**Background**

We supply automation to job shops that run a single flatbed fibre laser. Two people with a crane still feed it, and the laser waits for them. These shops need a gantry sheet loader and unloader that serves the laser's shuttle table. Our first customers have floor space reserved. We expect to sell 40 a year, at a middle price.

**Goals**

- Handle steel sheets of 3000 x 1500 mm, 1 to 14 mm thick, up to 500 kg.
- Hold 3000 kg of raw sheets and 3000 kg of cut ones.
- Exchange a cut sheet for a raw one within 2.5 minutes.
- Lay the raw sheet within 5 mm of its place. The laser finds the edge itself.
- Stack cut sheets within 50 mm sideways. Parts under 300 mm stay tabbed in the skeleton.
- Never bring two sheets that cling together.

**Constraints**

- The table stands in front of the laser, 1720 mm wide and 3440 mm long. Its slats are 3 mm thick, run across the short side 75 mm apart, and have their tips 900 mm above the floor. The pallet's frame lies 65 mm below the tips.
- The laser's enclosure starts behind the table and reaches 1090 mm to the right of the table's centre line.
- The loader may straddle the table, within 7.5 m of width, 9 m of depth and 4.5 m of height.
- Supply: three-phase 400 V, 8 kW; shop air at 0.6 MPa.
- Loss of power or air must not let the load fall.
- Emergency stops are needed at every corner. The user fences the cell.
- No lift during erection may exceed 1 t.
- Indoor two-shift duty, with cutting dust.

The designer's answer:

## What has to be lifted

A 14 mm sheet weighs 3 x 1.5 x 0.014 x 7850 = 495 kg, which sets the payload. I estimate 943 kg for ram, head and forks and 300 kg for the carriage, so the bridge carries 1743 kg, or 17.1 kN. A 3000 kg pack is 85 mm high.

A raw sheet is whole, so suction cups can lift it. A cut sheet leaks at every kerf and must be carried from below, by tines that pass between the slats. One head does both jobs.

## Choices that shape the cell

| Question | Taken | Rejected | Why |
|---|---|---|---|
| Bridge | beam on three supports | one span of 6.2 m | 250 x 250 x 10 tube sags 0.6 mm over 3.22 m, but 4.6 mm over 6.2 m |
| Two packs | carts, one running over the other | packs side by side | another 1.82 m cart width makes 8.5 m; 7.5 m is allowed |
| Unloading | two opposed forks | one fork from one side | a 1.63 m tine sags about 6 mm, an 0.8 m one under 1 mm |
| Lifting | servo with air balance | servo alone | 14.2 kN of 15 kN rated leaves only 0.8 kN for acceleration |

The middle support stands between laser and carts. Its two posts are behind the head's path, and an arm reaches forward under the beam.

## A bridge loaded on one side

The ram hangs 410 mm ahead of the beam's centre, so the beam sees 17.1 x 0.41 = 7 kN m of torque. A closed tube takes that at 6 MPa. One size 35 rail lies on top and one low on the front face. With the load 335 mm ahead of the top rail and about 235 mm between the rails in height, the lower pair of blocks takes 24 kN, or 12 kN each. Such a block is rated near 50 kN dynamic.

The 4 m middle rail covers the whole stroke, so no block crosses a joint while working.

## Drives

| Axis | Needed | Available |
|---|---|---|
| X, 500 mm/s | 1.7 kN for 1 m/s² | 5.7 N m x 15 x 0.94 / 0.030 m = 2.7 kN |
| Z, 167 mm/s | 14.2 - 7.4 = 6.8 kN | 11.5 x 50 x 0.94 / 0.036 = 15 kN |
| Forks, 200 mm/s | 495 kg x 9.81 x 0.63 = 3.06 kN | 3.2 x 60 x 0.66 / 0.0386 = 3.28 kN |
| Carts, 142 mm/s | about 0.7 kN rolling | 5.1 x 60 x 0.92 / 0.0583 = 4.8 kN |

X and Z use racks with planetary reducers. On Z, 15 kN at the 36 mm pinion radius is 540 N m, and the reducer is rated 650. Both drive plates are slotted to set the backlash.

Two 100 mm cylinders at 0.5 MPa pull 2 x 7363 mm² x 0.5 = 7.4 kN. A full stroke pushes 13.3 l back. With a 90 l receiver the absolute pressure rises only from 0.60 to about 0.69 MPa, so the 0.7 MPa (gauge) safety valve stays shut.

## Cups, forks and combs

Fifteen 120 mm cups at 60 kPa hold 15 x 11,310 mm² x 0.06 = 10.2 kN, twice the payload. The cup at the rear left corner lifts first, by 40 mm, while a nozzle blows under the edge. A light beam below the head then looks for a second sheet.

Each fork has 20 tines, 150 mm apart, so each tine passes midway between two slats with 31 mm to spare on either side. Tines are 10 x 50 mm. With 123 N on each tip the root sees 98 N m, or 24 MPa. With the tine tops 8 mm under the slat tips, 7 mm remain over the pallet's frame.

One worm gear and two chain loops drive both forks: the left hangs on the upper runs and the right on the lower, so they always move in opposition. Their arms are staggered, with 30 mm between faces.

When the forks withdraw, combs at ±786 mm hold the sheet back and it drops onto the cart. The combs cannot stand closer, because they dip beside the ±780 mm lower deck for the last raw sheet.

## Two carts on one track

The lower deck is at 435 mm and the upper at 785 mm. The locating pins reach 560 mm and the upper joists start at 682 mm, so a loaded lower cart passes underneath. Each wheel takes about 8.2 kN, 25 mm from its leg. The 25 mm axle sees 134 MPa, hence 42CrMo4.

## Making 40 a year

No die pays at this volume. Nearly everything is sawn tube or laser-cut plate, welded in jigs.

| Pieces | Material | Process |
|---|---|---|
| Posts, beams, frames | S235 tube | sawn, drilled, welded |
| Feet, seats, gussets, guide plates | S235 plate | laser-cut, drilled |
| Pads under rails and racks | S235 flat | sawn, welded on last, ground |
| Tines, cleats, chain lugs, drive plates, cart rails, upper cart's side tubes | S355 | laser-cut or sawn; drive plates' pilot bores milled |
| Cover, chain tray | S235 sheet, 2 mm | laser-cut, folded |
| Wheels, pins, fork shafts | C45 | turned or ground |
| Wheel axles, ram's lock pin | 42CrMo4 | turned |
| Guides, racks, motors, cylinders, chains, cups | various | bought |

Welded frames distort, so each one with guide seats is stress relieved and straightened before 0.5 mm is ground off all its guide seats in one setting. Our saw takes 6 m, so the main beam is two lengths, butt welded over the middle sole.

## Lines that must not be cut

Servo leads and hoses run unbroken from the middle posts through the X energy chain. Four lines go on through the Z chain, a hollow arm and the ram to the head. Only 24 V and the fieldbus pass through junction boxes.

## Erection and service

1. Level the track; set on the lower cart, then the upper.
2. Erect columns, side beams and middle support; bolt on the main beam, then rails and racks.
3. Fit carriage, ram, drives and cylinders.
4. Build the head on trestles and bolt it under the ram.
5. Pull in the lines; set backlash, chain tension and air pressure.

Tines come off singly with two screws. Jack screws tension the chains. Before work on the ram, it is raised, the lock pin is passed through the left cheek and the ram, and the ram is lowered until it hangs on the pin. Only then is the receiver's drain locked open.

## Check against the brief

| Target | Verdict |
|---|---|
| 500 kg, 1 to 14 mm | met for cups and lift; the forks' 7% margin and the sag of thin sheets to be tested |
| 3000 kg in each pack | to be tested, with the deck's sag; the axles hold, at 134 MPa, or 268 if two wheels carry all, against a yield of about 750 |
| Exchange in 2.5 min | about 93 s of pure travel, 8 s of it for the forks' strokes under the raw sheet; to be tested with gripping and peeling |
| Raw sheet within 5 mm | to be tested |
| Cut sheet within 50 mm | 36 mm at most between the combs; drift in the drop to be tested. A loose 300 mm part centred 70 to 110 mm off the middle can tip into the 160 mm gap between the closed forks, as the last 30 mm of each tine's top slope down, so the tines must grow until that gap is under 120 mm |
| No double sheets | not met: the light beam sees a sheet that hangs down, not one that clings flat. The head also needs a thickness sensor, to be chosen and tested for 1 to 14 mm. It must read before the forks close, as two 14 mm sheets reach 28 mm below the cups and the tines pass at 24 mm |
| Table and laser | met: tines clear slats and frame; 210 mm between laser and air receiver, the nearest piece |
| 7.5 x 9 x 4.5 m | met: 6.80 m wide with forks open and 3.91 m high, both at the ends of overrun; 8.1 m deep with floor cables |
| 400 V, 8 kW, 0.6 MPa | met: motors total 7 kW, but the cycle runs at most 3 kW at once (Z alone, or X with both carts), which leaves 5 kW for losses and the 24 V supply |
| No falling load | ram met: brake 18 x 50 / 0.036 = 25 kN against 14.2; holding time of the cups' check valves to be tested. A raw sheet falls once they have leaked, so the forks close under it as soon as the tines clear the locating pins, and open only 10 mm above the slats, which takes 2 x 0.8 / 0.2 = 8 s. Lower down, the valves alone hold it, so this stays open: the head needs a vacuum reservoir with an alarm, sized from that test |
| Emergency stops | met: one on each column, one on the rear middle post. The carts' track ends 3.8 m behind the rear columns, so a post at each of its rear corners carries one more |
| 1 t lifts | met: main beam about 0.7 t; ram, head and forks together 0.94 t, but the ram goes up first, and its tube, rails and rack alone are 0.17 t, so the rest stays under 0.8 t |
| Middle price | not costed; to be priced before release |
| Two shifts, cutting dust | not shown: guide blocks have wipers and the racks a lubricator, but the life of guides, chains and worm gear has to be worked out |

These points stay open:

- The forks have only 7% in hand on the heaviest plate, at an assumed friction of 0.63. It has to be measured; above 0.67 they need a stronger drive.
- A cut sheet drops 60 mm and can land askew. If it drifts past 50 mm, the upper cart needs side guides.
- If the whole load sits on the tine tips, the guide plates bend and the tips sink several millimetres. The plates' stress must be calculated, and ribs added if it is too high.
- Carts stop on switches, without encoders, and their chains are open, so the fence is essential. Their stopping error counts toward the raw sheet's 5 mm; if it takes too much, encoders must be added.

What I don't accept is a ram that hangs on the motor's brake alone once the air is let off. A 25 mm pin of 42CrMo4 therefore locks it to the carriage, sized for the full 14.2 kN. It passes through both walls of the raised ram and lies on the two cylinder decks. With 7.1 kN at each end, 32 mm from the ram's wall, it sees 148 MPa; the decks see 158 MPa even if the cheeks carry nothing, and their S235 yields at 225. It need not hold upward, as ram, head and forks weigh 9.3 kN and the cylinders pull only 7.4 kN. The pin is kept on a seat beside the air receiver, where whoever opens the drain will see it.

The model that follows still lacks the thickness sensor, the vacuum reservoir and the longer tines. I won't release it until they are in.

design.py (build123d, millimetres) builds the pieces and their assembly, and ends with product, the parts list, where each made piece names the folder of its shop programs. Its other words: bodies: what moves as one, the first standing still; joins: how the copies of a body hold; joints: a tree, each at 0 in the pose drawn; couples: gears, screws, belts and cables; springs: their two ends; cables: drawn only; order: each copy with the way it comes from, and how far; show: about six seconds of the product at work; stands: false if it is held, hung or bolted down; mounted: what a wall, door or bench holds; carries: the load of its use; yearly: how many are made in a year; spec: the ratings, loads, sizes and flows of such a product; drives: what moves each axis; tools: tool points with their payload. Part 1 of 5:

FILE: design.py
"""Gantry loader and unloader for a 3015 flatbed laser: portal, X carriage, Z ram, a head with cups and two forks, two carts."""
import math
from collections import defaultdict, namedtuple

from build123d import *
from build123d.topology import SkipClean


UP, DOWN, RIGHT, LEFT, BACK, FRONT = (0, 0, 1), (0, 0, -1), (1, 0, 0), (-1, 0, 0), (0, 1, 0), (0, -1, 0)
BOTH = (-1, 1)
Section = namedtuple("Section", "kind w h wall", defaults=(0, 0))
Bore = namedtuple("Bore", "at along d depth kind pitch sink", defaults=("plain", 0, 0))

# Stock sections
POST_TUBE = Section("box", 200, 200, 6)
SIDE_TUBE = Section("box", 200, 200, 5)
BEAM_TUBE = Section("box", 250, 250, 10)
BRACE_TUBE = Section("box", 150, 150, 5)
RAM_TUBE = Section("box", 250, 250, 8)
DUCT_TUBE = Section("box", 70, 70, 5)
MAST_TUBE = Section("box", 40, 40, 4)
FRAME_TUBE = Section("box", 60, 100, 5)
JOIST_TUBE = Section("box", 60, 100, 3)
SPINE_TUBE = Section("box", 60, 60, 4)
CUP_TUBE = Section("box", 50, 50, 5)
STRIPPER_TUBE = Section("box", 70, 50, 3)
RUNG_TUBE = Section("box", 25, 25, 2)
ARM_TUBE = Section("box", 50, 80, 6)
TIE_TUBE = Section("box", 50, 80, 3)
FORK_TUBE = Section("box", 60, 80, 5)
TRACK_TUBE = Section("box", 120, 120, 4)
LOWER_TUBE = Section("box", 80, 100, 4)
UPPER_TUBE = Section("box", 60, 120, 5)
CAM_BAR = Section("rect", 20, 20)
DOG_BAR = Section("rect", 50, 25)
CART_RAIL = Section("rect", 20, 40)
GUIDE_BAR = Section("rect", 8, 25)
SLEEPER = Section("rect", 50, 12)
TRAY_BAR = Section("rect", 50, 12)
STOP_BAR = Section("round", 25)
CUP_ANGLE = Section("angle", 50, 50, 5)
SHAFT_BAR, SHAFT_PLAY = Section("round", 25), 0.05
THICK, MEDIUM, RIB, LIGHT, TAB, LID, SKIN, PAN_T = 20, 15, 10, 8, 6, 3, 2, 1  # plate thicknesses

# The work and the laser
SHEET_W, SHEET_L, SHEET_T = 1500, 3000, 5
RAM_X, TABLE_X = 1640, -1380  # the two stations
LASER_X, LASER_Y, LASER_H = (-2510, -290), (1720, 6300), 2200
TABLE_HALF, TABLE_END, SLAT_TOP, SLAT_PITCH, SLAT_TOOTH = 860, 1720, 900, 75, 50
PALLET_HALF, PALLET_H, PALLET_STEP = 820, 150, 205

# Axes
X_TRAVEL, Z_TRAVEL, FORK_TRAVEL, LOWER_TRAVEL, UPPER_TRAVEL, CUP_TRAVEL, PEEL_TRAVEL = 3200, 900, 800, 3600, 3500, 25, 40
TO_SWITCH, TO_BUFFER, OVERRUN = 5, 15, 55  # past each end of X and Z: the limit switch, the buffer, and the room for its stroke

# Profile guides: HG 35 and HG 25 rails with square blocks
Guide = namedtuple("Guide", "w h pitch screw hole bore sunk block_w block_l height lift pattern tapped")
HG35 = Guide(34, 29, 80, 8, 9, 14, 12, 70, 112, 55, 7.5, 50, 12)
HG25 = Guide(23, 22, 60, 6, 7, 11, 9, 48, 84, 40, 5.5, 35, 8)
X_RAIL_L, X_END_RAIL_L, Z_RAIL_L, FORK_RAIL_L = 4000, 1040, 1800, 1360  # the X blocks never leave the long middle rail
X_PAD_L = X_RAIL_L / 2 + X_END_RAIL_L
SEAT_STOCK, SEAT_MARGIN = 0.5, 5  # ground off after welding under rails and racks, and under and round blocks
RAIL_PAD, FORK_PAD, X_RACK_PAD, Z_RACK_PAD = (Section("rect", w, h - SEAT_STOCK) for w, h in ((50, 16), (30, 8), (40, 30), (30, 20)))
GUIDE_STACK = RAIL_PAD.h + HG35.height - SEAT_STOCK

# Portal
COLUMN_X, COLUMN_Y, COLUMN_L = 3100, 1700, 1854
POST_HALF = POST_TUBE.w / 2
FOOT_W, FOOT_L, ANCHOR_EDGE = 440, 600, 40
LEVEL_D, LEVEL_L, LEVEL_EDGE = 16, 30, 90  # levelling screws
FOOT_GUSSET, GUSSET_OFFSET = (75, 390), 75
CAP_W, CAP_OUT, CAP_IN = 420, 195, 650
CAP_Z = THICK + COLUMN_L
CAP_BOLTS = [(s * 160, -145 + 245 * k) for s in BOTH for k in range(4)]
CAP_DOWELS = [(s * 160, -20) for s in BOTH]
HALT_Y, HALT_Z, HALT_SCREW, HALT_T, HALT_PLUG = 55, 1200, 45, 20, 70  # a stop station on each column's outer face
CAP_CABLE_HOLES = [(a * (POST_HALF + 15), b * HALT_Y) for a in BOTH for b in BOTH]
CAP_RIB, KNEE_GUSSET, SMALL_GUSSET, SHOE_GUSSET_Y = (90, 560), (530, 280), (70, 80), (160, 450)
SIDE_Z = CAP_Z + 2 * LIGHT + POST_HALF
SIDE_HALF = 1860
SEAT_W, SEAT_Z = 380, SIDE_Z + POST_HALF
SEAT_BOLTS = [(s * 150, y) for s in BOTH for y in (-95, -40, 40, 95)]
SEAT_DOWELS = [(s * 150, 0) for s in BOTH]
BEAM_HALF, BEAM_Y = 3290, (RAM_TUBE.w + BEAM_TUBE.w) / 2 + 2 * GUIDE_STACK + THICK
BEAM_FRONT, BEAM_BACK = BEAM_Y - BEAM_TUBE.w / 2, BEAM_Y + BEAM_TUBE.w / 2
BEAM_BOTTOM = SEAT_Z + MEDIUM + THICK
BEAM_TOP = BEAM_BOTTOM + BEAM_TUBE.h
MIDDLE_X, MIDDLE_Y, MIDDLE_FOOT = 120, (1855, 3190), (390, 420)
MIDDLE_END = MIDDLE_Y[1] + POST_HALF
PLATE_ANCHORS = [(0, s * 162) for s in BOTH]
BRACE_ANGLE, BRACE_L = 30, 700
AIR_Z, BASE_BOX_Z, INLET_Z, INLET_HALF, INLET_SCREW = 560, 1200, 1640, 125, 138

# The balance cylinders' receiver, behind the front middle post; y from the face of its pads
RECEIVER_R, RECEIVER_SHELL, RECEIVER_DISH, RECEIVER_WALL, RECEIVER_Y, RECEIVER_Z = 200, 610, 100, 3, 230, 850
RECEIVER_HALF = RECEIVER_SHELL / 2 + RECEIVER_DISH
RECEIVER_PAD, RECEIVER_SCREW, RECEIVER_ARM_W, RECEIVER_ARM_L = (160, 40), 60, 70, 150
RECEIVER_PAD_Z = [RECEIVER_Z + s * (RECEIVER_HALF + 25) for s in BOTH]
SOCKET_D, SOCKET_OUT, SOCKET_BORE = 24, 10, 10

# Racks and pinions: module, teeth, and the pinion's length, bore and the journal behind it; the rack's side, its back and screws
# from the pitch line, and its teeth to a nominal metre
Gearing = namedtuple("Gearing", "module teeth hub bore journal side back screw_y rack_teeth")
X_MESH, Z_MESH = Gearing(3, 20, 60, 30, 45, 29, 26, 16, 108), Gearing(4, 18, 45, 40, 55, 39, 35, 20, 84)
X_PINION_R, Z_PINION_R = (m.module * m.teeth / 2 for m in (X_MESH, Z_MESH))
X_RACKS, RACK_SUNK = 3, 9  # nominal metres to each side of the middle; depth of the counterbores
PINION_SCREW_Z, END_WASHER = 45, 8
X_PINION = (-446, 435)  # x from the ram, y
X_RACK_Y = X_PINION[1] + X_PINION_R
X_RACK_PAD_Y = X_RACK_Y + 25
Z_PINION = (24, 2570)  # x from the ram, z
Z_RACK_TOP, Z_RACK_X = 3548, Z_PINION[0] - Z_PINION_R
X_RATIO, Z_RATIO, FORK_RATIO = 15, 50, 60
X_REDUCER_L, Z_REDUCER_L, X_SERVO_L, Z_SERVO_L = 370, 250, 215, 275
REDUCER_PILOT, PILOT_PLAY, REDUCER_SCREWS = 130, 0.1, [(a * 58, b * 58) for a in BOTH for b in BOTH]
SERVO_PCD, FORK_SERVO_PCD, SERVO_FLANGE = 145, 90, 12

# On the main beam
TOP_RAIL_Y, FRONT_RAIL_Z = BEAM_FRONT + 50, BEAM_BOTTOM + 45
DOG_X, DOG_Y, DOG_POST_L = [-1335 + 1050 * k for k in range(4)], 385, 40
SLING_X, STOP_Y = 3035, 430
X_SWITCHES, DOG_TOP, LIMIT_POST_L = ((-140, BEAM_BACK + DOG_BAR.h / 2), (140, DOG_Y)), 65, 110  # limit and zone
X_ENDS = (RAM_X - X_TRAVEL, RAM_X)
LIMIT_X = [end + X_SWITCHES[0][0] + s * (TO_SWITCH + DOG_BAR.w / 2) for s, end in zip(BOTH, X_ENDS)]

# Carriage; x from the ram's axis
HOUSING_HALF, HOUSING_FRONT, HOUSING_Z, HOUSING_H = 340, -210, 2000, 770
RAM_HALF = RAM_TUBE.w / 2
SADDLE_Y = RAM_HALF + GUIDE_STACK
SADDLE_BACK = SADDLE_Y + THICK
CHEEK_X = HOUSING_HALF - SKIN - LIGHT
TOP_Z = BEAM_TOP + GUIDE_STACK
TOP_FACE, TOP_BACK, TOP_GUSSET, TOP_GUSSET_X = TOP_Z + THICK, 720, (280, 280), 205
X_BLOCK_X, Z_BLOCK_Z, Z_RAIL_X, Z_RAIL_Z = 270, (2065, 2705), 85, 1935
X_DRIVE_SCREWS = [(x, y) for x in (-315, -240) for y in (425, 525)]
Z_DRIVE_HALF, Z_DRIVE_SCREWS = 122, [(a * 96, b * 55) for a in BOTH for b in BOTH]
X_DRIVE_END = -545
X_BUFFERS, X_BUFFER_D, X_BUFFER_L = (X_DRIVE_END, HOUSING_HALF), 50, 100  # on lugs that are welded flush with the plates' ends
X_REACH = TOP_FACE + MEDIUM - BEAM_TOP - X_RACK_PAD.h
Z_REACH = SADDLE_BACK + THICK - RAM_HALF - Z_RACK_PAD.h
DECK_Z, DECK_IN = 2670, 148
ARM_NOTCH, ARM_NOTCH_Y = 115, -110  # in the right cheek and the cover's leg, for the chain arm at the bottom of its stroke
CYLINDER_X, CYLINDER_TOP, ROD_END = 246, 3815, 1880
CYLINDER_SCREWS = [(a * 44.5, b * 44.5) for a in BOTH for b in BOTH]  # ISO 15552, bore 100
COVER_LEG, COVER_SCREW_Y, COVER_SCREWS = 70, -155, (60, 340, 620)
Z_SWITCH_X, Z_SWITCH_OUT, Z_SWITCHES = -175, 28, ((95, 1965), (65, 2500))
LUG_HOLE, BUFFER_L = 22, 60
STOP_X = [end + root + s * (X_BUFFER_L + TO_BUFFER + THICK / 2) for s, end, root in zip(BOTH, X_ENDS, X_BUFFERS)]
BOX_W, BOX_L, BOX_H, BOX_TRUNK = 120, 180, 140, 100
BOX_SCREWS = [(a * 40, b * 65) for a in BOTH for b in BOTH]
BOX_LID_SCREWS = [(a * 53, b * 83) for a in BOTH for b in BOTH]
BOX_PLUGS = [(x, z) for z in (100, 65, 30) for x in (-45, -15, 15, 45)]
MODULE_SCREWS = [(0, s * 70) for s in BOTH]
CARRIAGE_BOX_X, OILER_X, OILER_Z, OILER_SCREW = 170, 275, 2630, 80

# Energy chains, each drawn as two rigid lengths
X_CHAIN_W, X_CHAIN_H, X_CHAIN_R, X_CHAIN_Y, X_CHAIN_BEND, X_CHAIN_FIXED = 100, 60, 130, 620, 2795, 700
X_CHAIN_TOP = TOP_FACE + DUCT_TUBE.h + X_CHAIN_H / 2
X_CHAIN_LOW = X_CHAIN_TOP - 2 * X_CHAIN_R
TRAY_W, TRAY_H, TRAY_X, TRAY_Z = 150, 50, (400, 3000), X_CHAIN_LOW - X_CHAIN_H / 2 - SKIN
LINK, TONGUE_T, TONGUE_SCREW = 50, 5, 22
TRAY_ARMS, TRAY_SCREW = [X_CHAIN_FIXED - LINK / 2 + 550 * k for k in range(5)], 61
Z_CHAIN_W, Z_CHAIN_H, Z_CHAIN_R, Z_CHAIN_X, Z_CHAIN_BEND, Z_CHAIN_FIXED = 66, 50, 140, 385, 3075, 3250
Z_CHAIN_FRONT = -RAM_HALF + TONGUE_T - Z_CHAIN_H / 2
Z_CHAIN_BACK = Z_CHAIN_FRONT + 2 * Z_CHAIN_R
MAST_X, MAST_BACK = 290, Z_CHAIN_BACK + Z_CHAIN_H / 2

# Roller chains 08B and 10B (ISO 606), with the side of their yokes and the pins' height over a yoke's foot
Roller = namedtuple("Roller", "pitch teeth links roller pin inner height tooth tip yoke lift")
CHAIN_08B = Roller(12.7, 19, 180, 8.5, 4.45, 11.3, 12, 7, 41, 25, 18)
CHAIN_10B = Roller(15.875, 23, 572, 10.2, 5.08, 13.3, 15, 9, 62, 30, 22)
FORK_CENTRES, CART_CENTRES = ((chain.links - chain.teeth) * chain.pitch / 2 for chain in (CHAIN_08B, CHAIN_10B))
FORK_TAKE_UP, CART_TAKE_UP = 20, 48  # of the centres; one pitch of it lets a pair of links be taken out

# Jack screws, M8, set the chains' tension and the Z pinion's backlash
JACK_HEIGHT, JACK_GAP, JACK_LUG, Z_JACK_L, FORK_JACK_L, CART_JACK_L = 15, 3, 12, 25, 45, 70

# Head; x from the ram's axis
HEAD_Z = 1516  # top of the frame
FRAME_Z = HEAD_Z - FRAME_TUBE.h / 2
HEAD_HALF, FRAME_X, FRAME_Y, CROSS_Y = 860, 340, 660, 165
FRAME_HALF = FRAME_TUBE.w / 2
FLANGE, FLANGE_BOLTS = 400, [(110 * (k - 1.5), s * 165) for k in range(4) for s in BOTH]
CUP_X, CUP_Y, CUP_Z, CUP_D, CUP_H = (-620, 0, 620), (-1200, -600, 0, 600, 1200), 1330, 120, 57
PROBE, PROBE_TOP, PROBE_L = (-430, CUP_Y[-1]), 1660, 70
CUP_FACING = (-1, 1, -1, -1, 1)  # the side of its bar on which each row hangs
CUP_OFFSET, BRACKET_Z, BRACKET_L, BRACKET_SCREW = 30, 1446, 60, (20, 30)
SLEEVE_COLLAR, SLEEVE_L, STEM_HEAD, PEEL_L = 8, 40, 36, 120
SPRING_D, SPRING_WIRE, SPRING_COILS, SPRING_FREE = 19, 1.6, 7, 59
SPRING_L = BRACKET_Z - SLEEVE_COLLAR - CUP_Z - CUP_H
SPINE_HALF = CUP_Y[-1] - CUP_OFFSET
CUP_BAR_HALF, CUP_BAR_Y, CUP_BAR_Z = 850, SPINE_HALF - CUP_TUBE.w / 2, BRACKET_Z + CUP_TUBE.h / 2
CUP_BAR_HOLES = (-690, -240, 90, 240, 690)
GUIDE_OUT, GUIDE_WINDOW, FORK_BLOCK_X = 895, (420, 815), (560, 840)
ARM_Y = {-1: 790, 1: 870}  # left and right fork, staggered so that the arms pass
ARM_IN, FORK_OUT, FORK_HALF = 340, 1740, 1440
FORK_RAIL_Z = HEAD_Z + SEAT_STOCK - HG25.height
ARM_TOP = FORK_RAIL_Z - FORK_PAD.h
ARM_Z = ARM_TOP - ARM_TUBE.h / 2
FORK_Z = ARM_TOP - ARM_TUBE.h - FORK_TUBE.h / 2
TINE_L, TINE_H, TINE_Y = 800, 50, [2 * SLAT_PITCH * (k - 9.5) for k in range(20)]
TINE_Z = CUP_Z - 24 - TINE_H
TINE_ROOT, TINE_SCREWS = 70, [(s * 45, 24) for s in BOTH]
STRIPPER_X, STRIPPER_Z, STRIPPER_HALF = HEAD_HALF - STRIPPER_TUBE.w / 2, 1360, 1450
STRIPPER_IN, STRIPPER_TOP = HEAD_HALF - STRIPPER_TUBE.w, STRIPPER_Z + STRIPPER_TUBE.h / 2
RUNG_L, RUNG_Y, RUNG_Z = 45, [400 * (k - 3.5) for k in range(6)], STRIPPER_TOP - RUNG_TUBE.h / 2
COMB_SCREWS, COMB_Z, COMB_DEPTH, COMB_T, FORK_STOPS = [300 * (k - 4) for k in range(9)], 1348, 63, 4, [-600, 600]
RIVET_NUT_D, RIVET_NUT_L = 9, 14
FEELER_X, FEELER_Y, FEELER_Z, FEELER_L, FEELER_D, SENSOR_HUB = 950, -1480, 1200, 190, 16, 22
FEELER_AHEAD, FEELER_SCREWS = -FEELER_Y - STRIPPER_HALF - LID, [(s * 15, 0) for s in BOTH]
SHAFT_X, SHAFT_Z, SHAFT_HALF, SHAFT_PIN_Y = FORK_CENTRES / 2, 1456, 734, 715
FORK_CHAIN_Y, FORK_LUG_X, BEARING_SCREW = 730, 400, 37.5
FORK_SWITCH_Y, FORK_LUG_TOP, LUG_SEAT_W, LUG_SCREW = 755, 31, 26, 15
TAKE_UP_HALF, TAKE_UP_H, TAKE_UP_SCREWS, SHAFT_WINDOW = 50, 112, [(FORK_TAKE_UP / 2, s * 41) for s in BOTH], 50
WORM_Y, WORM_W, WORM_OFFSET, WORM_TOP, WORM_PCD, WORM_KEY_L = -150, 112, 63, 95, 95, 100  # size 063
WORM_MIDDLE, SHAFT_GAP = WORM_Y - WORM_W / 2, 1
KEY_W, KEY_H, KEY_SUNK, KEY_L = 8, 7, 4, 50  # DIN 6885 A
SHELF_Y, HEAD_BOX, EJECTOR, EJECTOR_SCREWS = (300, 690), (70, 490), (-170, 450), [(s * 70, 0) for s in BOTH]
VALVE_Y, VALVE_SCREW, TAB_HOLE = 1100, 40, 18
NOZZLE_AT = (-STRIPPER_IN - TAB_HOLE, STRIPPER_HALF + LID + TAB_HOLE, STRIPPER_TOP - 10)  # behind the comb, over the forks' load

# Ram
RAM_Z, RAM_SEAM, RAM_TOP = HEAD_Z + 2 * THICK, 3104, 3836
SHELF_Z, ROD_SHELF, ROD_GUSSET, ROD_GUSSET_Y = 1770, (155, 120), (135, 110), 45
DUCT_Z, DUCT_X, DUCT_HOLE_X = 3660, (-20, 422), 25
RAM_OUTLET = (70, 1622)
CAM_L, CAM_SCREWS = 136, (25, 111)
CAMS = [(y, z + ahead) for (y, z), ahead in zip(Z_SWITCHES, (Z_TRAVEL + TO_SWITCH, -TO_SWITCH - CAM_L))]
STOP_BAR_HALF, STOP_BAR_PIN, Z_BUFFER_X = 190, RAM_HALF + 4.2, 170
BAR_OFF_DECK = BUFFER_L + TO_BUFFER + STOP_BAR.w / 2
DOWN_BAR, UP_BAR = (95, DECK_Z + BAR_OFF_DECK + Z_TRAVEL), (-60, DECK_Z - THICK - BAR_OFF_DECK)  # y, z
# The lock pin's y and z in the raised ram, 2 over the cylinder decks; its length, and its seat on the front middle foot
LOCK_PIN, LOCK_PIN_L, LOCK_SEAT_X = (-75, DECK_Z + 2 + STOP_BAR.w / 2), 590, 150

# Track; x from the station's middle
TRACK_X, TRACK_Y, TRACK_L, PAD_T, CROSS_MEMBER_Y = 795, -1900, 3720, SLEEPER.h, -1620
TRACK_TOP, TRACK_IN, TRACK_OUT = PAD_T + TRACK_TUBE.h, TRACK_X - TRACK_TUBE.w / 2, TRACK_X + TRACK_TUBE.w / 2
SLEEPER_Y, PAN_SPAN, PAN_X, ANCHOR_X, LEVEL_X = (-1300, 200, TRACK_Y + TRACK_L, 3350, 4850, 5330), 1500, (-670, 570), 700, 640
PAN_Y, PAN_SCREWS = (SLEEPER_Y[0], SLEEPER_Y[3]), [(s * 500, y) for y in (0, PAN_SPAN) for s in BOTH]
RAIL_TOP, OUTER_RAIL_L, INNER_RAIL_Y, INNER_RAIL_L = 147, 3500, -1120, 5840
CART_STOP_Y, CART_STOP, CART_BUFFER = (-1700, 5430), (110, 125), (830, 225)
REAR_HALT_Y, REAR_HALT_L = TRACK_Y + 2 * TRACK_L, HALT_Z + 65 - TRACK_TOP  # rear face and length of the two posts with stop stations
SWITCH_TAB_Z, SWITCH_REACH, SWITCH_GAP = 76, 48, 2

# Carts: the lower one brings the raw stack; the upper one runs over it and takes the cut sheets
LOWER_HALF, LOWER_Y, LOWER_Z, LOWER_WHEEL_Y = 780, (-1600, 1530), 435, (-1000, 1000)
UPPER_HALF, UPPER_Y, UPPER_Z = 900, (1950, 5350), 785
UPPER_WHEEL_Y = (UPPER_Y[0] + 70, UPPER_Y[1] - 70)
LOWER_HUB, UPPER_HUB = LOWER_HALF - LOWER_TUBE.w, UPPER_HALF - UPPER_TUBE.w
LOWER_JOISTS, UPPER_JOISTS = [600 * (k - 1.5) for k in range(4)], [sum(UPPER_Y) / 2 + 555 * k for k in range(-2, 3)]
POST_Z, POST_LAP, GUARD_SCREWS = 250, 70, (-35, 35)
PIN_D, PIN_H, SIDE_PINS, END_PINS = 20, 125, (-1200, -400, 400, 1200), (-490, 0, 490)
PIN_X, PIN_Y, PIN_SUNK = (SHEET_W + PIN_D) / 2, (SHEET_L + PIN_D) / 2, SKIN + LOWER_TUBE.h - LOWER_TUBE.wall
WHEEL_D, WHEEL_FLANGE, WHEEL_W, WHEEL_LIP, WHEEL_GAP = 90, 104, 45, 9, 3
BEARING_BORE, BEARING_D, BEARING_W = 25, 52, 15  # 6205
SPACER_L, SPACER_D, AXLE_HEAD, AXLE_THREAD = 13, 32, 5, 30
AXLE_SEAT = 2 * BEARING_W + SPACER_L + THICK - 1
WHEEL_SEAT, SEAT_D, WHEEL_BORE, CIRCLIP_GROOVE = SPACER_L + 2 * BEARING_W - WHEEL_GAP, BEARING_D - 0.02, 46, (55, 2.15)
AXLE_Z, LEG_HALF, LEG_DROP = RAIL_TOP + WHEEL_D / 2, 60, 50
STOP_TIE_Y = (LOWER_WHEEL_Y[0] - 160, LOWER_WHEEL_Y[1] + LOWER_TRAVEL + 160)
CART_CAM_L, CART_CAM_Z = 180, AXLE_Z - LEG_DROP - CAM_BAR.h / 2
# The upper cam is centred on its wheel, so that it keeps its height over the switches when the loaded deck sags
LOWER_CAM_Y, UPPER_CAM_Y = LOWER_WHEEL_Y[0] - LEG_HALF + CART_CAM_L / 2, UPPER_WHEEL_Y[1]  # their middles

# Cart drives
CART_MOTOR_H, CART_MOTOR_REACH, CART_MOTOR_FEET = 90, 70, [(s * 55, z) for s in BOTH for z in (-20, -130)]
CART_SHAFT, CART_HUB, CART_KEY = 35, 60, (10, 3, 56)  # the key's width, height over the shaft and length (DIN 6885)
CART_CHAIN_Z = PAD_T + CART_MOTOR_H
IDLER_PLATE_L, IDLER_NOSE, IDLER_SCREWS = 270, 30, [(-100, s * 22) for s in BOTH]
IDLER_OFFSET = BEARING_W + SPACER_L + THICK  # from the chain to the plate
IDLER_RIB_Z = TRACK_TOP - 15  # the rib leads the lower idler's moment into the cross member's top wall
TOW_Y = {"lower cart": LOWER_WHEEL_Y[0] - 45, "upper cart": UPPER_WHEEL_Y[1] + (UPPER_TUBE.h + THICK) / 2}
TOW_FROM_END = TOW_Y["lower cart"] - CROSS_MEMBER_Y - IDLER_PLATE_L
IDLERS = {"lower cart": (600, TOW_Y["lower cart"] - TOW_FROM_END), "upper cart": (950, TOW_Y["upper cart"] + TOW_FROM_END - CART_CENTRES)}
IDLER_SIDE = {"lower cart": -1, "upper cart": 1}
GUIDE_START, GUIDE_L, GUIDE_ARMS = 25, 4250, [1500 + 1230 * k for k in range(4)]

# Earth screws on the rear middle post, the carriage, the head and the last sleeper
POST_EARTH, CARRIAGE_EARTH, HEAD_EARTH, TRACK_EARTH = (0, 960), (290, 690), (220, 610), PAN_SCREWS[0][0]


# Sketches and features that many pieces share
def rect(x0, x1, y0, y1, r=0):
    with BuildSketch() as sketch:
        with Locations(((x0 + x1) / 2, (y0 + y1) / 2)):
            RectangleRounded(x1 - x0, y1 - y0, r) if r else Rectangle(x1 - x0, y1 - y0)
    return sketch.sketch


def centred(w, h, r=0):
    return rect(-w / 2, w / 2, -h / 2, h / 2, r)


def poly(*corners):
    with BuildSketch() as sketch:
        Polygon(*corners, align=None)
    return sketch.sketch


def discs(d, centres=((0, 0),)):
    with BuildSketch() as sketch:
        with Locations(*centres):
            Circle(d / 2)
    return sketch.sketch


def slots(length, width, angle, centres):
    with BuildSketch() as sketch:
        with Locations(*centres):
            SlotOverall(length, width, rotation=angle)
    return sketch.sketch


def hexagon(flats):
    with BuildSketch() as sketch:
        RegularPolygon(flats / 2, 6, major_radius=False)
    return sketch.sketch


def section_sketch(s):
    """Stock section; a hollow one has corners of two walls' radius (EN 10219)."""
    if s.kind == "box":
        return centred(s.w, s.h, 2 * s.wall) - centred(s.w - 2 * s.wall, s.h - 2 * s.wall, s.wall)
    if s.kind == "angle":
        return poly((0, 0), (s.w, 0), (s.w, s.wall), (s.wall, s.wall), (s.wall, s.h), (0, s.h))
    return discs(s.w) if s.kind == "round" else centred(s.w, s.h)


def polar(r, degrees):
    return r * math.cos(math.radians(degrees)), r * math.sin(math.radians(degrees))


def bolt_circle(pcd, first=45):
    return [polar(pcd / 2, first + 90 * k) for k in range(4)]


def layer(sketch, z0, z1, mode=Mode.ADD, plane=Plane.XY):
    extrude(plane.offset(z0) * sketch, z1 - z0, dir=plane.z_dir, mode=mode)


def block(x0, x1, y0, y1, z0, z1, mode=Mode.ADD):
    layer(rect(*sorted((x0, x1)), *sorted((y0, y1))), z0, z1, mode)


def boss(d, start, along, length, mode=Mode.ADD):
    layer(discs(d), 0, length, mode, Plane(start, z_dir=along))


def spun(*profile, mode=Mode.ADD):
    """Revolves (radius, z) points about z."""
    revolve(Plane.XZ * poly(*profile), Axis.Z, mode=mode)


def drill(holes):
    cutters = [Solid.make_cylinder(h.d / 2, h.depth, Plane(h.at, z_dir=h.along)) for h in holes]
    cones = [Solid.make_cone(h.sink / 2, 0, h.sink / 2, Plane(h.at, z_dir=h.along)) for h in holes if h.sink]
    cones += [Solid.make_cone(h.d / 2, 0, 0.3 * h.d, Plane(h.at, z_dir=h.along).offset(h.depth)) for h in holes if h.kind == "blind"]
    for tools in (cutters, cones):
        if tools:
            add(tools, mode=Mode.SUBTRACT)


def through(t, d, centres, kind="plain", pitch=0):
    """Holes through a plate."""
    return [Bore((x, y, t), DOWN, d, t, kind, pitch) for x, y in centres]


def in_face(s, face, d, spots, kind="plain", depth=None, sink=0):
    """Holes in one face of a section at (across, along) spots: through the wall of a tube, or through a bar."""
    nx, ny = {"+x": (1, 0), "-x": (-1, 0), "+y": (0, 1), "-y": (0, -1)}[face]
    depth = depth or (s.wall + 1 if s.wall else s.w if nx else s.h)
    return [Bore((nx * s.w / 2, a, z) if nx else (a, ny * s.h / 2, z), (-nx, -ny, 0), d, depth, kind, 0, sink) for a, z in spots]


def vent(s, z, face="-y"):
    """Lets the air out of a tube that is welded shut"""
    return in_face(s, face, 6, [(0, z)])


def with_stock(builder, **stock):
    """The finished piece, with the stock and hole list that its programs are written from."""
    piece = builder.part
    piece.stock = stock
    return piece


def sawn(section, length, holes=(), bevels=None):
    """A length of stock along z, drilled; bevels slant its two ends."""
    with BuildPart() as bar:
        if bevels:
            start, end = (math.tan(math.radians(b)) for b in bevels)
            layer(section_sketch(section), -section.h, length + section.h)
            split(bisect_by=Plane((0, 0, 0), z_dir=(0, -start, 1)), keep=Keep.TOP)
            split(bisect_by=Plane((0, 0, length), z_dir=(0, -end, 1)), keep=Keep.BOTTOM)
        else:
            layer(section_sketch(section), 0, length)
        drill(holes)
    return with_stock(bar, section=section, length=length, holes=list(holes), bevels=bevels)


def plate(outline, t, windows=(), holes=(), seats=(), pilot=0):
    """A flat piece on z = 0, with cut windows, drilled holes, ground seats (side, x0, x1, y0, y1) and a milled pilot bore."""
    with BuildPart() as flat:
        layer(outline, 0, t)
        for window in windows:
            layer(window, 0, t, Mode.SUBTRACT)
        blank = flat.part
        for side, *edges in seats:
            block(*edges, *((t - SEAT_STOCK, t) if side > 0 else (0, SEAT_STOCK)), Mode.SUBTRACT)
        if pilot:
            layer(discs(pilot), 0, t, Mode.SUBTRACT)
        drill(holes)
    return with_stock(flat, thickness=t, blank=blank, holes=list(holes), seats=seats, pilot=pilot)


def pad(section, length, holes):
    """A bright flat under a rail or rack. It goes on the stress-relieved frame last, clamped to a straightedge and shimmed off the
    tube's bow, with short stitch welds. All seats and their datum edges are then ground in one setting; rails and racks are gauged from those."""
    # Set true and ground, not milled from a thicker bar, as no mill here takes the frames
    with BuildPart() as bar:
        layer(rect(SEAT_STOCK - section.w / 2, section.w / 2, -section.h / 2, section.h / 2), 0, length)
        drill(holes)
    return with_stock(bar, section=section, length=length, holes=holes, bevels=None)


def rail_pad(section, guide, length):
    return pad(section, length, in_face(section, "+y", guide.screw, [(0, z) for z in rail_screws(guide, length)], "tap"))


def key_shape(shaft, length, middle, mode=Mode.ADD):
    """A key, or its seat, on the +y side of a shaft along z."""
    floor = shaft / 2 - KEY_SUNK
    layer(slots(length, KEY_W, 90, [(0, middle)]), -floor - KEY_H, -floor, mode, Plane.XZ)


def folded(width, leg, length, holes, notch=0, t=SKIN, radius=3):
    """A channel of sheet: its back on z = 0, its length along y; the leg at -x is shorter by the notch."""
    with BuildPart() as channel:
        layer(rect(-width / 2, width / 2, 0, 2 * leg, radius + t), -length, 0, plane=Plane.XZ)
        layer(rect(t - width / 2, width / 2 - t, t, 2 * leg - t, radius), -length, 0, Mode.SUBTRACT, Plane.XZ)
        split(bisect_by=Plane.XY.offset(leg), keep=Keep.BOTTOM)
        if notch:
            block(-width / 2, radius + 2 * t - width / 2, length - notch, length, 0, leg, Mode.SUBTRACT)
        drill(holes)
    return with_stock(channel, thickness=t, radius=radius, width=width, leg=leg, length=length, notch=notch, holes=holes)


def gusset(w, h, toe=10):
    """A rib with blunt toes, and a snipped heel that clears the weld in the corner."""
    return plate(poly((toe, 0), (w, 0), (w, toe), (toe, h), (0, h), (0, toe)), RIB)


def end_cap(s, t=LID, holes=()):
    return plate(centred(s.w, s.h, 2 * s.wall), t, holes=holes)


def foot_corners(w, length, back=ANCHOR_EDGE):
    return [(a * (w / 2 - ANCHOR_EDGE), b * (length / 2 - back)) for a in BOTH for b in BOTH]


def foot(w, length, hole=24, windows=()):
    """Holes for four M20 anchors, a levelling screw beside each, and a window under the tube for the grout."""
    levelling = through(THICK, LEVEL_D, foot_corners(w, length, LEVEL_EDGE), "tap")
    return plate(centred(w, length, 5), THICK, [discs(hole, foot_corners(w, length)), centred(160, 160, 20), *windows], levelling)


def rail_screws(guide, length):
    count = int((length - 30) // guide.pitch) + 1
    return [length / 2 + guide.pitch * (k - (count - 1) / 2) for k in range(count)]


def rack_length(m, metres=1):
    return metres * m.rack_teeth * m.module * math.pi


def rack_screws(m, metres):
    return [rack_length(m) * (k + 0.5) / 8 for k in range(8 * metres)]


def block_screws(guide, centres):
    return [(x + a * guide.pattern / 2, y + b * guide.pattern / 2) for x, y in centres for a in BOTH for b in BOTH]


def pitch_radius(chain):
    return chain.pitch / 2 / math.sin(math.pi / chain.teeth)


def chain_yoke(chain):
    """Stands in the loop for one outer link: both end links lie in its slot, and a duplex connecting link pins them through its cheeks."""
    bar, pins_y = Section("rect", chain.yoke, chain.yoke), chain.lift - chain.yoke / 2
    width, floor = chain.inner + 0.5, pins_y - chain.height / 2 - 1
    holes = in_face(bar, "+x", round(2 * chain.pin + 0.2, 1) / 2, [(pins_y, (chain.yoke + s * chain.pitch) / 2) for s in BOTH])
    with BuildPart() as yoke:
        layer(section_sketch(bar), 0, chain.yoke)
        block(-width / 2, width / 2, floor, chain.yoke, 0, chain.yoke, Mode.SUBTRACT)
        drill(holes)
    return with_stock(yoke, section=bar, length=chain.yoke, holes=holes, bevels=None, slot=(width, floor, None))


def rack_pins(m, metres, count):
    return [rack_length(m, metres) * (k + 0.5) / count for k in range(count)]


def make_jack_lug():
    return plate(rect(-25, 25, -JACK_HEIGHT, 13), JACK_LUG, holes=through(JACK_LUG, 8, [(0, 0)], "tap"))


# Portal
def make_column_foot():
    return foot(FOOT_W, FOOT_L)


def make_column():
    """Tapped on both sides for the stop station, so that it serves left and right."""
    spots = [(HALT_Y, HALT_Z - THICK + s * HALT_SCREW) for s in BOTH]
    return sawn(POST_TUBE, COLUMN_L, in_face(POST_TUBE, "+x", 5, spots, "tap") + in_face(POST_TUBE, "-x", 5, spots, "tap"))


def make_foot_gusset():
    return gusset(*FOOT_GUSSET)


def make_cap_plate():
    """On each column, and under each end of a side beam."""
    return plate(rect(-CAP_W / 2, CAP_W / 2, -CAP_OUT, CAP_IN, 5), LIGHT, [discs(18, CAP_BOLTS + CAP_CABLE_HOLES)], through(LIGHT, 12, CAP_DOWELS, "ream"))


def make_cap_rib():
    return gusset(*CAP_RIB)


def make_knee_gusset():
    return gusset(*KNEE_GUSSET)


def make_side_beam():
    return sawn(SIDE_TUBE, 2 * SIDE_HALF, vent(SIDE_TUBE, SIDE_HALF))


def make_side_beam_cap():
    return end_cap(SIDE_TUBE)


def make_small_gusset():
    return gusset(*SMALL_GUSSET)


def make_beam_seat():
    return plate(centred(SEAT_W, BEAM_TUBE.w, 5), MEDIUM, holes=through(MEDIUM, 17.5, SEAT_BOLTS) + through(MEDIUM, 12, SEAT_DOWELS, "ream"))


def make_beam_sole():
    return plate(centred(SEAT_W, BEAM_TUBE.w, 5), THICK, holes=through(THICK, 16, SEAT_BOLTS, "tap") + through(THICK, 12, SEAT_DOWELS, "ream"))


def make_middle_foot():
    """Bolted to its levelling plate, over the nuts of that plate's anchors."""
    return foot(*MIDDLE_FOOT, 18, [discs(50, PLATE_ANCHORS)])


def make_levelling_plate():
    """Anchored to the floor; a middle foot's four levelling screws push on it, and its four bolts pull."""
    return plate(centred(*MIDDLE_FOOT, 5), THICK, [discs(24, PLATE_ANCHORS), centred(250, 250, 20)], through(THICK, 16, foot_corners(*MIDDLE_FOOT), "tap"))


POST_SCREWS = [(b, BASE_BOX_Z + a) for a, b in BOX_SCREWS]
AIR_SCREWS = [(b, AIR_Z) for a, b in BOX_SCREWS if a > 0]
RECEIVER_SCREWS = [(s * RECEIVER_SCREW, z) for z in RECEIVER_PAD_Z for s in BOTH]
INLET_SCREWS = [(0, INLET_Z + s * INLET_SCREW) for s in BOTH]


def make_middle_post():
    spots = [(x, z - 2 * THICK) for x, z in [*POST_SCREWS, *AIR_SCREWS, *INLET_SCREWS, POST_EARTH]]
    return sawn(SIDE_TUBE, SIDE_Z - POST_HALF - 2 * THICK, in_face(SIDE_TUBE, "+y", 5, spots, "tap"))


def make_receiver_pad():
    """Gives the receiver's screws more thread than the post's wall has"""
    return plate(centred(*RECEIVER_PAD, 5), MEDIUM, holes=through(MEDIUM, 10, [(s * RECEIVER_SCREW, 0) for s in BOTH], "tap"))


def make_middle_arm():
    return sawn(SIDE_TUBE, MIDDLE_END - BEAM_FRONT, vent(SIDE_TUBE, 2200))


def make_middle_brace():
    return sawn(BRACE_TUBE, BRACE_L, vent(BRACE_TUBE, BRACE_L / 2, "+y"), (90 - BRACE_ANGLE, -BRACE_ANGLE))


def make_main_beam():
    # Two lengths, butt welded over the middle sole, as the saw takes 6 m
    return sawn(BEAM_TUBE, BEAM_HALF, vent(BEAM_TUBE, BEAM_HALF / 2))


def make_main_beam_cap():
    return end_cap(BEAM_TUBE, 4)


def make_x_rail_pad():
    return rail_pad(RAIL_PAD, HG35, X_PAD_L)


def rack_pad(section, m, across, metres, pins):
    screws = in_face(section, "+y", 8, [(across, z) for z in rack_screws(m, metres)], "tap")
    return pad(section, rack_length(m, metres), screws + in_face(section, "+y", 8, [(across, z) for z in rack_pins(m, metres, pins)], "ream"))


def make_x_rack_pad():
    return rack_pad(X_RACK_PAD, X_MESH, X_RACK_Y + X_MESH.screw_y - X_RACK_PAD_Y, X_RACKS, 2 * X_RACKS)


def make_x_end_stop():
    return plate(poly((-25, 0), (25, 0), (25, 80), (15, 90), (-15, 90), (-25, 80)), THICK)


def make_sling_eye():
    """At each end of the main beam, for a shackle."""
    return plate(poly((-40, 0), (40, 0), (40, 75), (20, 95), (-20, 95), (-40, 75)), THICK, [discs(30, [(0, 55)])])


def make_stop_rib():
    return gusset(60, 60)


def make_x_limit_post():
    return sawn(DOG_BAR, LIMIT_POST_L)


def make_dog_post():
    return sawn(DOG_BAR, DOG_POST_L, through(DOG_POST_L, 10, [(0, 0)], "tap"))


STUD_D, STUD_L, STUD_RELIEF = 10, 18, (7.6, 3)


def peg(d, h, tip, taper):
    """A turned pin on an M10 stud, with a tapered tip and a cross hole for a tommy bar."""
    tommy = [Bore((0, -d / 2, max(h / 2, h - 35)), BACK, 5, d)]
    neck, groove = STUD_RELIEF
    with BuildPart() as pin:
        spun((0, 0), (d / 2, 0), (d / 2, h - taper), (tip / 2, h), (0, h))
        spun((0, 0), (neck / 2, 0), (neck / 2, -groove), (STUD_D / 2, -groove), (STUD_D / 2, 1 - STUD_L), (STUD_D / 2 - 1, -STUD_L), (0, -STUD_L))
        drill(tommy)
    return with_stock(pin, d=d, h=h, tip=tip, taper=taper, holes=tommy)


def make_zone_dog():
    return peg(25, DOG_TOP - DOG_POST_L, 17, 4)


def make_tray_arm():
    spots = [(0, X_CHAIN_Y - BEAM_BACK + s * y) for s in BOTH for y in (TRAY_SCREW, TONGUE_SCREW)]
    return sawn(TRAY_BAR, 165, in_face(TRAY_BAR, "+y", 5, spots, "tap"))


TRAY_SCREWS = [(x, X_CHAIN_Y + s * TRAY_SCREW) for x in TRAY_ARMS for s in BOTH]
TRAY_CHAIN_SCREWS = [(X_CHAIN_FIXED - LINK / 2, X_CHAIN_Y + s * TONGUE_SCREW) for s in BOTH]


def make_chain_tray():
    return folded(TRAY_W, TRAY_H, TRAY_X[1] - TRAY_X[0], through(SKIN, 6, [(y - X_CHAIN_Y, x - TRAY_X[0]) for x, y in TRAY_SCREWS + TRAY_CHAIN_SCREWS]))


# Carriage
SADDLE_X_SCREWS = block_screws(HG35, [(s * X_BLOCK_X, FRONT_RAIL_Z) for s in BOTH])
SADDLE_Z_SCREWS = block_screws(HG35, [(s * Z_RAIL_X, z) for s in BOTH for z in Z_BLOCK_Z])
TOP_X_SCREWS = block_screws(HG35, [(s * X_BLOCK_X, TOP_RAIL_Y) for s in BOTH])


def x_block_seats(y):
    """In a plate's underside, out to its edges."""
    inner, half = X_BLOCK_X - HG35.block_l / 2 - SEAT_MARGIN, HG35.block_w / 2 + SEAT_MARGIN
    return [(-1, *sorted((s * inner, s * HOUSING_HALF)), y - half, y + half) for s in BOTH]


def make_saddle():
    window = Pos(Z_PINION[0], Z_PINION[1] - HOUSING_Z) * centred(146, 140, 10)
    screws = [(x, z - HOUSING_Z) for x, z in SADDLE_X_SCREWS + SADDLE_Z_SCREWS]
    drive = [(Z_PINION[0] + x, Z_PINION[1] - HOUSING_Z + z) for x, z in Z_DRIVE_SCREWS]
    holes = through(THICK, 9, screws) + through(THICK, 12, drive, "tap")
    holes += through(THICK, 6, [(OILER_X, OILER_Z - HOUSING_Z + s * OILER_SCREW) for s in BOTH], "tap")
    half, reach = Z_RAIL_X + HG35.block_w / 2 + SEAT_MARGIN, HG35.block_l / 2 + SEAT_MARGIN
    low, high = (z - HOUSING_Z for z in Z_BLOCK_Z)
    seats = [(1, -half, half, 0, low + reach), (1, -half, half, high - reach, HOUSING_H), *x_block_seats(FRONT_RAIL_Z - HOUSING_Z)]
    return plate(rect(-HOUSING_HALF, HOUSING_HALF, 0, HOUSING_H), THICK, [window, rect(-150, 150, 170, 380, 40)], holes, seats)


def make_top_plate():
    def spots(points):
        return [(x, y - SADDLE_BACK) for x, y in points]

    outline = spots([(-HOUSING_HALF, SADDLE_BACK), (HOUSING_HALF, SADDLE_BACK), (HOUSING_HALF, TOP_BACK), (100, TOP_BACK), (0, 568), (-HOUSING_HALF, 568)])
    holes = through(THICK, 9, spots(TOP_X_SCREWS)) + through(THICK, 12, spots(X_DRIVE_SCREWS), "tap")
    holes += through(THICK, 12, spots(X_SWITCHES), "tap", 1)
    holes += through(THICK, 5, spots([CARRIAGE_EARTH] + [(CARRIAGE_BOX_X + x, X_CHAIN_Y + y) for x, y in BOX_SCREWS]), "tap")
    return plate(poly(*outline), THICK, holes=holes, seats=x_block_seats(TOP_RAIL_Y - SADDLE_BACK))


def make_top_gusset():
    return gusset(*TOP_GUSSET)


def make_cheek(notches=None):
    """The left one has a hole for the ram's lock pin; the upper weld of the deck behind it leaves the pin's path free."""
    notches = notches or [discs(STOP_BAR.w + 5, [(LOCK_PIN[0], LOCK_PIN[1] - HOUSING_Z)])]
    return plate(rect(HOUSING_FRONT + 6, SADDLE_Y, 0, HOUSING_H), LIGHT, notches, through(LIGHT, 6, [(COVER_SCREW_Y, z) for z in COVER_SCREWS], "tap"))


def make_notched_cheek():
    return make_cheek([rect(2 * HOUSING_FRONT, ARM_NOTCH_Y, HOUSING_H - ARM_NOTCH, 2 * HOUSING_H, 10)])


def make_cylinder_deck():
    """The right one as drawn; turned over, the left one."""
    holes = through(THICK, 11, [(CYLINDER_X + x, y) for x, y in CYLINDER_SCREWS]) + through(THICK, 10, [(Z_BUFFER_X, y) for y, _ in (DOWN_BAR, UP_BAR)], "tap")
    return plate(rect(DECK_IN, CHEEK_X, HOUSING_FRONT + 110, SADDLE_Y), THICK, [discs(56, [(CYLINDER_X, 0)])], holes)


def make_housing_cover():
    holes = [Bore((s * HOUSING_HALF, y, COVER_SCREW_Y - HOUSING_FRONT), (-s, 0, 0), 7, SKIN) for s in BOTH for y in COVER_SCREWS]
    return folded(2 * HOUSING_HALF, COVER_LEG, HOUSING_H, holes, ARM_NOTCH)


def make_z_switch_arm():
    return plate(rect(0, 150, -14, 80), TAB, holes=through(TAB, 12, [(SADDLE_Y - y, 0) for y, _ in Z_SWITCHES], "tap", 1))


def make_buffer_lug():
    return plate(poly((-25, 0), (25, 0), (25, 35), (15, 45), (-15, 45), (-25, 35)), THICK, holes=through(THICK, 10, [(0, LUG_HOLE)], "tap"))


def make_chain_seat():
    return sawn(DUCT_TUBE, X_CHAIN_W, in_face(DUCT_TUBE, "+y", 5, [(LINK / 2 - DUCT_TUBE.w / 2, X_CHAIN_W / 2 + s * TONGUE_SCREW) for s in BOTH], "tap"))


def make_chain_mast():
    return sawn(MAST_TUBE, Z_CHAIN_FIXED + LINK - DECK_Z)


def make_mast_tab():
    reach = Z_CHAIN_X - MAST_X
    return plate(rect(-10, reach + Z_CHAIN_W / 2, 0, 45, 3), TAB, holes=through(TAB, 5, [(reach + s * TONGUE_SCREW, LINK / 2) for s in BOTH], "tap"))

def make_x_drive_plate():
    """Its slots set the pinion's backlash."""
    x, y = X_PINION
    outline = Pos(-x, -y) * poly((X_DRIVE_END, 345), (-345, 345), (-345, 390), (-218, 390), (-218, 560), (X_DRIVE_END, 560))
    return plate(outline, MEDIUM, [Pos(-x, -y) * slots(21, 15, 90, X_DRIVE_SCREWS)], through(MEDIUM, 11, REDUCER_SCREWS), pilot=REDUCER_PILOT + PILOT_PLAY)


def make_z_drive_plate():
    """A jack screw moves it along its slots to set the backlash, and then bears the teeth's spreading force."""
    return plate(centred(2 * Z_DRIVE_HALF, 170, 10), THICK, [slots(21, 15, 0, Z_DRIVE_SCREWS)], through(THICK, 11, REDUCER_SCREWS), pilot=REDUCER_PILOT + PILOT_PLAY)


# Ram
def make_ram_flange():
    return plate(centred(FLANGE, FLANGE, 10), THICK, [discs(120)], through(THICK, 17.5, FLANGE_BOLTS))


def bar_holes(bar, start):
    return in_face(RAM_TUBE, "-x", STOP_BAR.w + 1, [(bar[0], bar[1] - start)], depth=RAM_TUBE.w)


def make_lower_ram():
    return sawn(RAM_TUBE, RAM_SEAM - RAM_Z, in_face(RAM_TUBE, "+y", 50, [(RAM_OUTLET[0], RAM_OUTLET[1] - RAM_Z)]) + bar_holes(UP_BAR, RAM_Z) + bar_holes(LOCK_PIN, RAM_Z)
                + in_face(RAM_TUBE, "-x", 6, [(y, z + k - RAM_Z) for y, z in CAMS for k in CAM_SCREWS], "tap"))


def make_upper_ram():
    return sawn(RAM_TUBE, RAM_TOP - RAM_SEAM, in_face(RAM_TUBE, "-y", 50, [(DUCT_HOLE_X, DUCT_Z - RAM_SEAM)]) + bar_holes(DOWN_BAR, RAM_SEAM))


def make_ram_cap():
    """A screw plugs the thread for the lifting eye."""
    return end_cap(RAM_TUBE, RIB, through(RIB, 10, [(0, 0)], "tap"))


def make_z_rail_pad():
    return rail_pad(RAIL_PAD, HG35, Z_RAIL_L)


def make_z_rack_pad():
    return rack_pad(Z_RACK_PAD, Z_MESH, 0, 1, 4)


def make_rod_shelf():
    return plate(rect(0, ROD_SHELF[0], -ROD_SHELF[1] / 2, ROD_SHELF[1] / 2), MEDIUM, [discs(22, [(CYLINDER_X - RAM_HALF, 0)])])


def make_rod_gusset():
    return gusset(*ROD_GUSSET)


def make_chain_arm():
    """Carries the Z chain, and leads its lines into the ram."""
    start, end = DUCT_X
    return sawn(DUCT_TUBE, end - start, in_face(DUCT_TUBE, "+x", 50, [(0, DUCT_HOLE_X - start)]) + in_face(DUCT_TUBE, "-y", 50, [(0, Z_CHAIN_X - start)])
                + in_face(DUCT_TUBE, "+x", 5, [((LINK - DUCT_TUBE.h) / 2, Z_CHAIN_X - start + s * TONGUE_SCREW) for s in BOTH], "tap"))


def make_limit_cam():
    return sawn(CAM_BAR, CAM_L, in_face(CAM_BAR, "-x", 6.6, [(0, z) for z in CAM_SCREWS], sink=13.5))


def make_overtravel_bar():
    """Passes through both walls of the ram, and meets a buffer at each side; two pins, drilled to suit the tube, keep it in."""
    pins = [Bore((0, STOP_BAR.w / 2, STOP_BAR_HALF + s * STOP_BAR_PIN), FRONT, 8, STOP_BAR.w, "ream") for s in BOTH]
    return sawn(STOP_BAR, 2 * STOP_BAR_HALF, pins)


def make_lock_pin():
    """Passed through the raised ram from the left, it lies on both cylinder decks. Its stud keeps it on its seat by the receiver."""
    return peg(STOP_BAR.w, LOCK_PIN_L, 17, 10)


# Head
def bracket_holes(section, face, centre_z, places):
    across, up = BRACKET_SCREW
    return in_face(section, face, 5, [(BRACKET_Z + up - centre_z, z + s * across) for z in places for s in BOTH], "tap")


def shaft_holes(origin, sides):
    """Wide enough for the return shaft's take-up."""
    spots = [(SHAFT_Z - FRAME_Z, origin + s * (SHAFT_X + FORK_TAKE_UP / 2)) for s in sides]
    return in_face(FRAME_TUBE, "+x", SHAFT_WINDOW, spots, depth=FRAME_TUBE.w)


def make_head_plate():
    return plate(centred(FLANGE + 60, FLANGE, 10), THICK, [discs(120)], through(THICK, 16, FLANGE_BOLTS, "tap"))


def make_head_end_tube():
    return sawn(FRAME_TUBE, 2 * HEAD_HALF, shaft_holes(HEAD_HALF, BOTH) + bracket_holes(FRAME_TUBE, "+x", FRAME_Z, [HEAD_HALF + x for x in CUP_X]))


def make_bearing_pad():
    return plate(centred(110, 58, 5), RIB, [discs(30)], through(RIB, 8, [(s * BEARING_SCREW, 0) for s in BOTH], "tap"))


def make_take_up_pad():
    outline = rect(-TAKE_UP_HALF, TAKE_UP_HALF + FORK_TAKE_UP, -TAKE_UP_H / 2, TAKE_UP_H / 2, 5)
    return plate(outline, RIB, [discs(SHAFT_WINDOW, [(FORK_TAKE_UP / 2, 0)])], through(RIB, 8, TAKE_UP_SCREWS, "tap"))


def make_take_up_plate():
    """Carries a bearing of the return shaft, and slides outward to tension the chains."""
    ways = slots(FORK_TAKE_UP + 9, 9, 0, [(0, y) for _, y in TAKE_UP_SCREWS])
    return plate(centred(2 * TAKE_UP_HALF, TAKE_UP_H, 5), RIB, [discs(30), ways], through(RIB, 8, [(s * BEARING_SCREW, 0) for s in BOTH], "tap"))


def make_head_side_tube():
    return sawn(FRAME_TUBE, 2 * (FRAME_Y - FRAME_HALF), vent(FRAME_TUBE, 100))


def make_head_cross_tube():
    return sawn(FRAME_TUBE, 2 * (FRAME_X - FRAME_HALF), vent(FRAME_TUBE, 100))


def make_outrigger():
    """Tapped on both faces, so that it serves left and right."""
    root = FRAME_X + FRAME_HALF
    cups = [hole for face in ("+x", "-x") for hole in bracket_holes(FRAME_TUBE, face, FRAME_Z, [CUP_X[-1] - root])]
    return sawn(FRAME_TUBE, HEAD_HALF - root, shaft_holes(-root, [1]) + cups)


def make_head_tube_cap():
    return end_cap(FRAME_TUBE)


def make_centre_cup_bar():
    half = FRAME_X - FRAME_HALF
    return sawn(CUP_TUBE, 2 * half, bracket_holes(CUP_TUBE, "-x", CUP_BAR_Z, [half]))


def make_end_cup_bar():
    """Its two screws pass through the lower wall and clamp the upper one."""
    seats = [(0, CUP_BAR_HALF + s * FRAME_X) for s in BOTH]
    screws = in_face(CUP_TUBE, "+y", 11, seats) + in_face(CUP_TUBE, "-y", 18, seats)
    ports = in_face(CUP_TUBE, "-x", 18, [(0, CUP_BAR_HALF + x) for x in CUP_BAR_HOLES])
    return sawn(CUP_TUBE, 2 * CUP_BAR_HALF, screws + ports + bracket_holes(CUP_TUBE, "-x", CUP_BAR_Z, [CUP_BAR_HALF - x for x in (*CUP_X, PROBE[0])]))


def make_cup_bar_cap():
    return end_cap(CUP_TUBE)


def make_spine():
    return sawn(SPINE_TUBE, 2 * SPINE_HALF, in_face(SPINE_TUBE, "+y", 4, [(0, SPINE_HALF + VALVE_Y + s * VALVE_SCREW) for s in BOTH], "tap"))


def make_spine_cap():
    return end_cap(SPINE_TUBE)


def make_cup_bar_seat():
    return plate(centred(44, 40), THICK, holes=through(THICK, 10, [(0, 0)], "tap"))


RAIL_STOP_SCREWS = rail_screws(HG25, FORK_RAIL_L)[1:3]


def guide_screws(side):
    return block_screws(HG25, [(x, s * ARM_Y[side]) for x in FORK_BLOCK_X for s in BOTH])


def guide_plate(side):
    """Carries the four blocks of one fork, and a switch over the chain lug."""
    half, opening = ARM_Y[side] + 40, FRAME_Y - FRAME_HALF
    access = discs(14, [(ARM_IN + x, s * ARM_Y[side]) for x in RAIL_STOP_SCREWS for s in BOTH])
    holes = through(RIB, 6.6, guide_screws(side)) + through(RIB, 12, [(FORK_LUG_X, side * FORK_SWITCH_Y)], "tap", 1)
    inner, wide = FORK_BLOCK_X[0] - HG25.block_l / 2 - SEAT_MARGIN, HG25.block_w / 2 + SEAT_MARGIN
    seats = [(-1, inner, GUIDE_OUT, s * ARM_Y[side] - wide, s * ARM_Y[side] + wide) for s in BOTH]
    return plate(rect(FRAME_X + FRAME_HALF, GUIDE_OUT, -half, half, 10), RIB, [rect(*GUIDE_WINDOW, -opening, opening, 30), access], holes, seats)


def make_left_guide_plate():
    return guide_plate(-1)


def make_right_guide_plate():
    return guide_plate(1)


def make_shelf_bearer():
    return sawn(RUNG_TUBE, 2 * (FRAME_X - FRAME_HALF), vent(RUNG_TUBE, 100))


def make_valve_shelf():
    spots = [(HEAD_BOX[0] + x, HEAD_BOX[1] + y) for x, y in BOX_SCREWS] + [(EJECTOR[0] + x, EJECTOR[1] + y) for x, y in EJECTOR_SCREWS]
    half = FRAME_X - FRAME_HALF
    stem = discs(56, [(0, CUP_Y[3] - SHELF_Y[0])])
    return plate(rect(-half, half, 0, SHELF_Y[1] - SHELF_Y[0]), TAB, [stem], through(TAB, 5, [(x, y - SHELF_Y[0]) for x, y in [*spots, HEAD_EARTH]], "tap"))


def make_stripper_hanger():
    return plate(rect(-20, 20, 0, FRAME_Z - FRAME_TUBE.h / 2 - STRIPPER_TOP), THICK)


def make_stripper_beam():
    comb = in_face(STRIPPER_TUBE, "+x", RIVET_NUT_D, [(COMB_Z - STRIPPER_Z, STRIPPER_HALF + y) for y in COMB_SCREWS])
    return sawn(STRIPPER_TUBE, 2 * STRIPPER_HALF, comb + in_face(STRIPPER_TUBE, "-x", RIVET_NUT_D, [(0, STRIPPER_HALF + y) for y in FORK_STOPS]))


def make_stripper_cap():
    return end_cap(STRIPPER_TUBE)


def make_stripper_rung():
    return sawn(RUNG_TUBE, RUNG_L)


def make_hold_down_rail():
    """Ends short of the corner that is peeled."""
    return sawn(RUNG_TUBE, STRIPPER_HALF + RUNG_Y[-1] + 20)


def make_stripper_comb():
    """The tines pass through its notches; its teeth hold the cut sheet back as they withdraw.
    It stands as near to the sheet as the lower deck lets it, beside which it dips for the last raw sheet."""
    over_tines = TINE_Z + TINE_H + 10 - COMB_Z + COMB_DEPTH
    notches = slots(2 * over_tines, 40, 90, [(y, -COMB_DEPTH) for y in TINE_Y[1:-1]])
    return plate(rect(TINE_Y[0] + 20, TINE_Y[-1] - 20, -COMB_DEPTH, 10, 3), COMB_T, [notches, discs(6.6, [(y, 0) for y in COMB_SCREWS])])


def make_feeler_shelf():
    return plate(centred(56, 2 * FEELER_AHEAD), RIB, holes=through(RIB, 8, FEELER_SCREWS, "tap"))


def make_feeler_bracket():
    reach, half = FEELER_X - STRIPPER_X, FEELER_AHEAD - 6
    holes = through(RIB, 9, FEELER_SCREWS) + through(RIB, FEELER_D, [(reach, 0)], "tap")
    return plate(rect(-28, reach + 20, -half, half, 3), RIB, holes=holes)
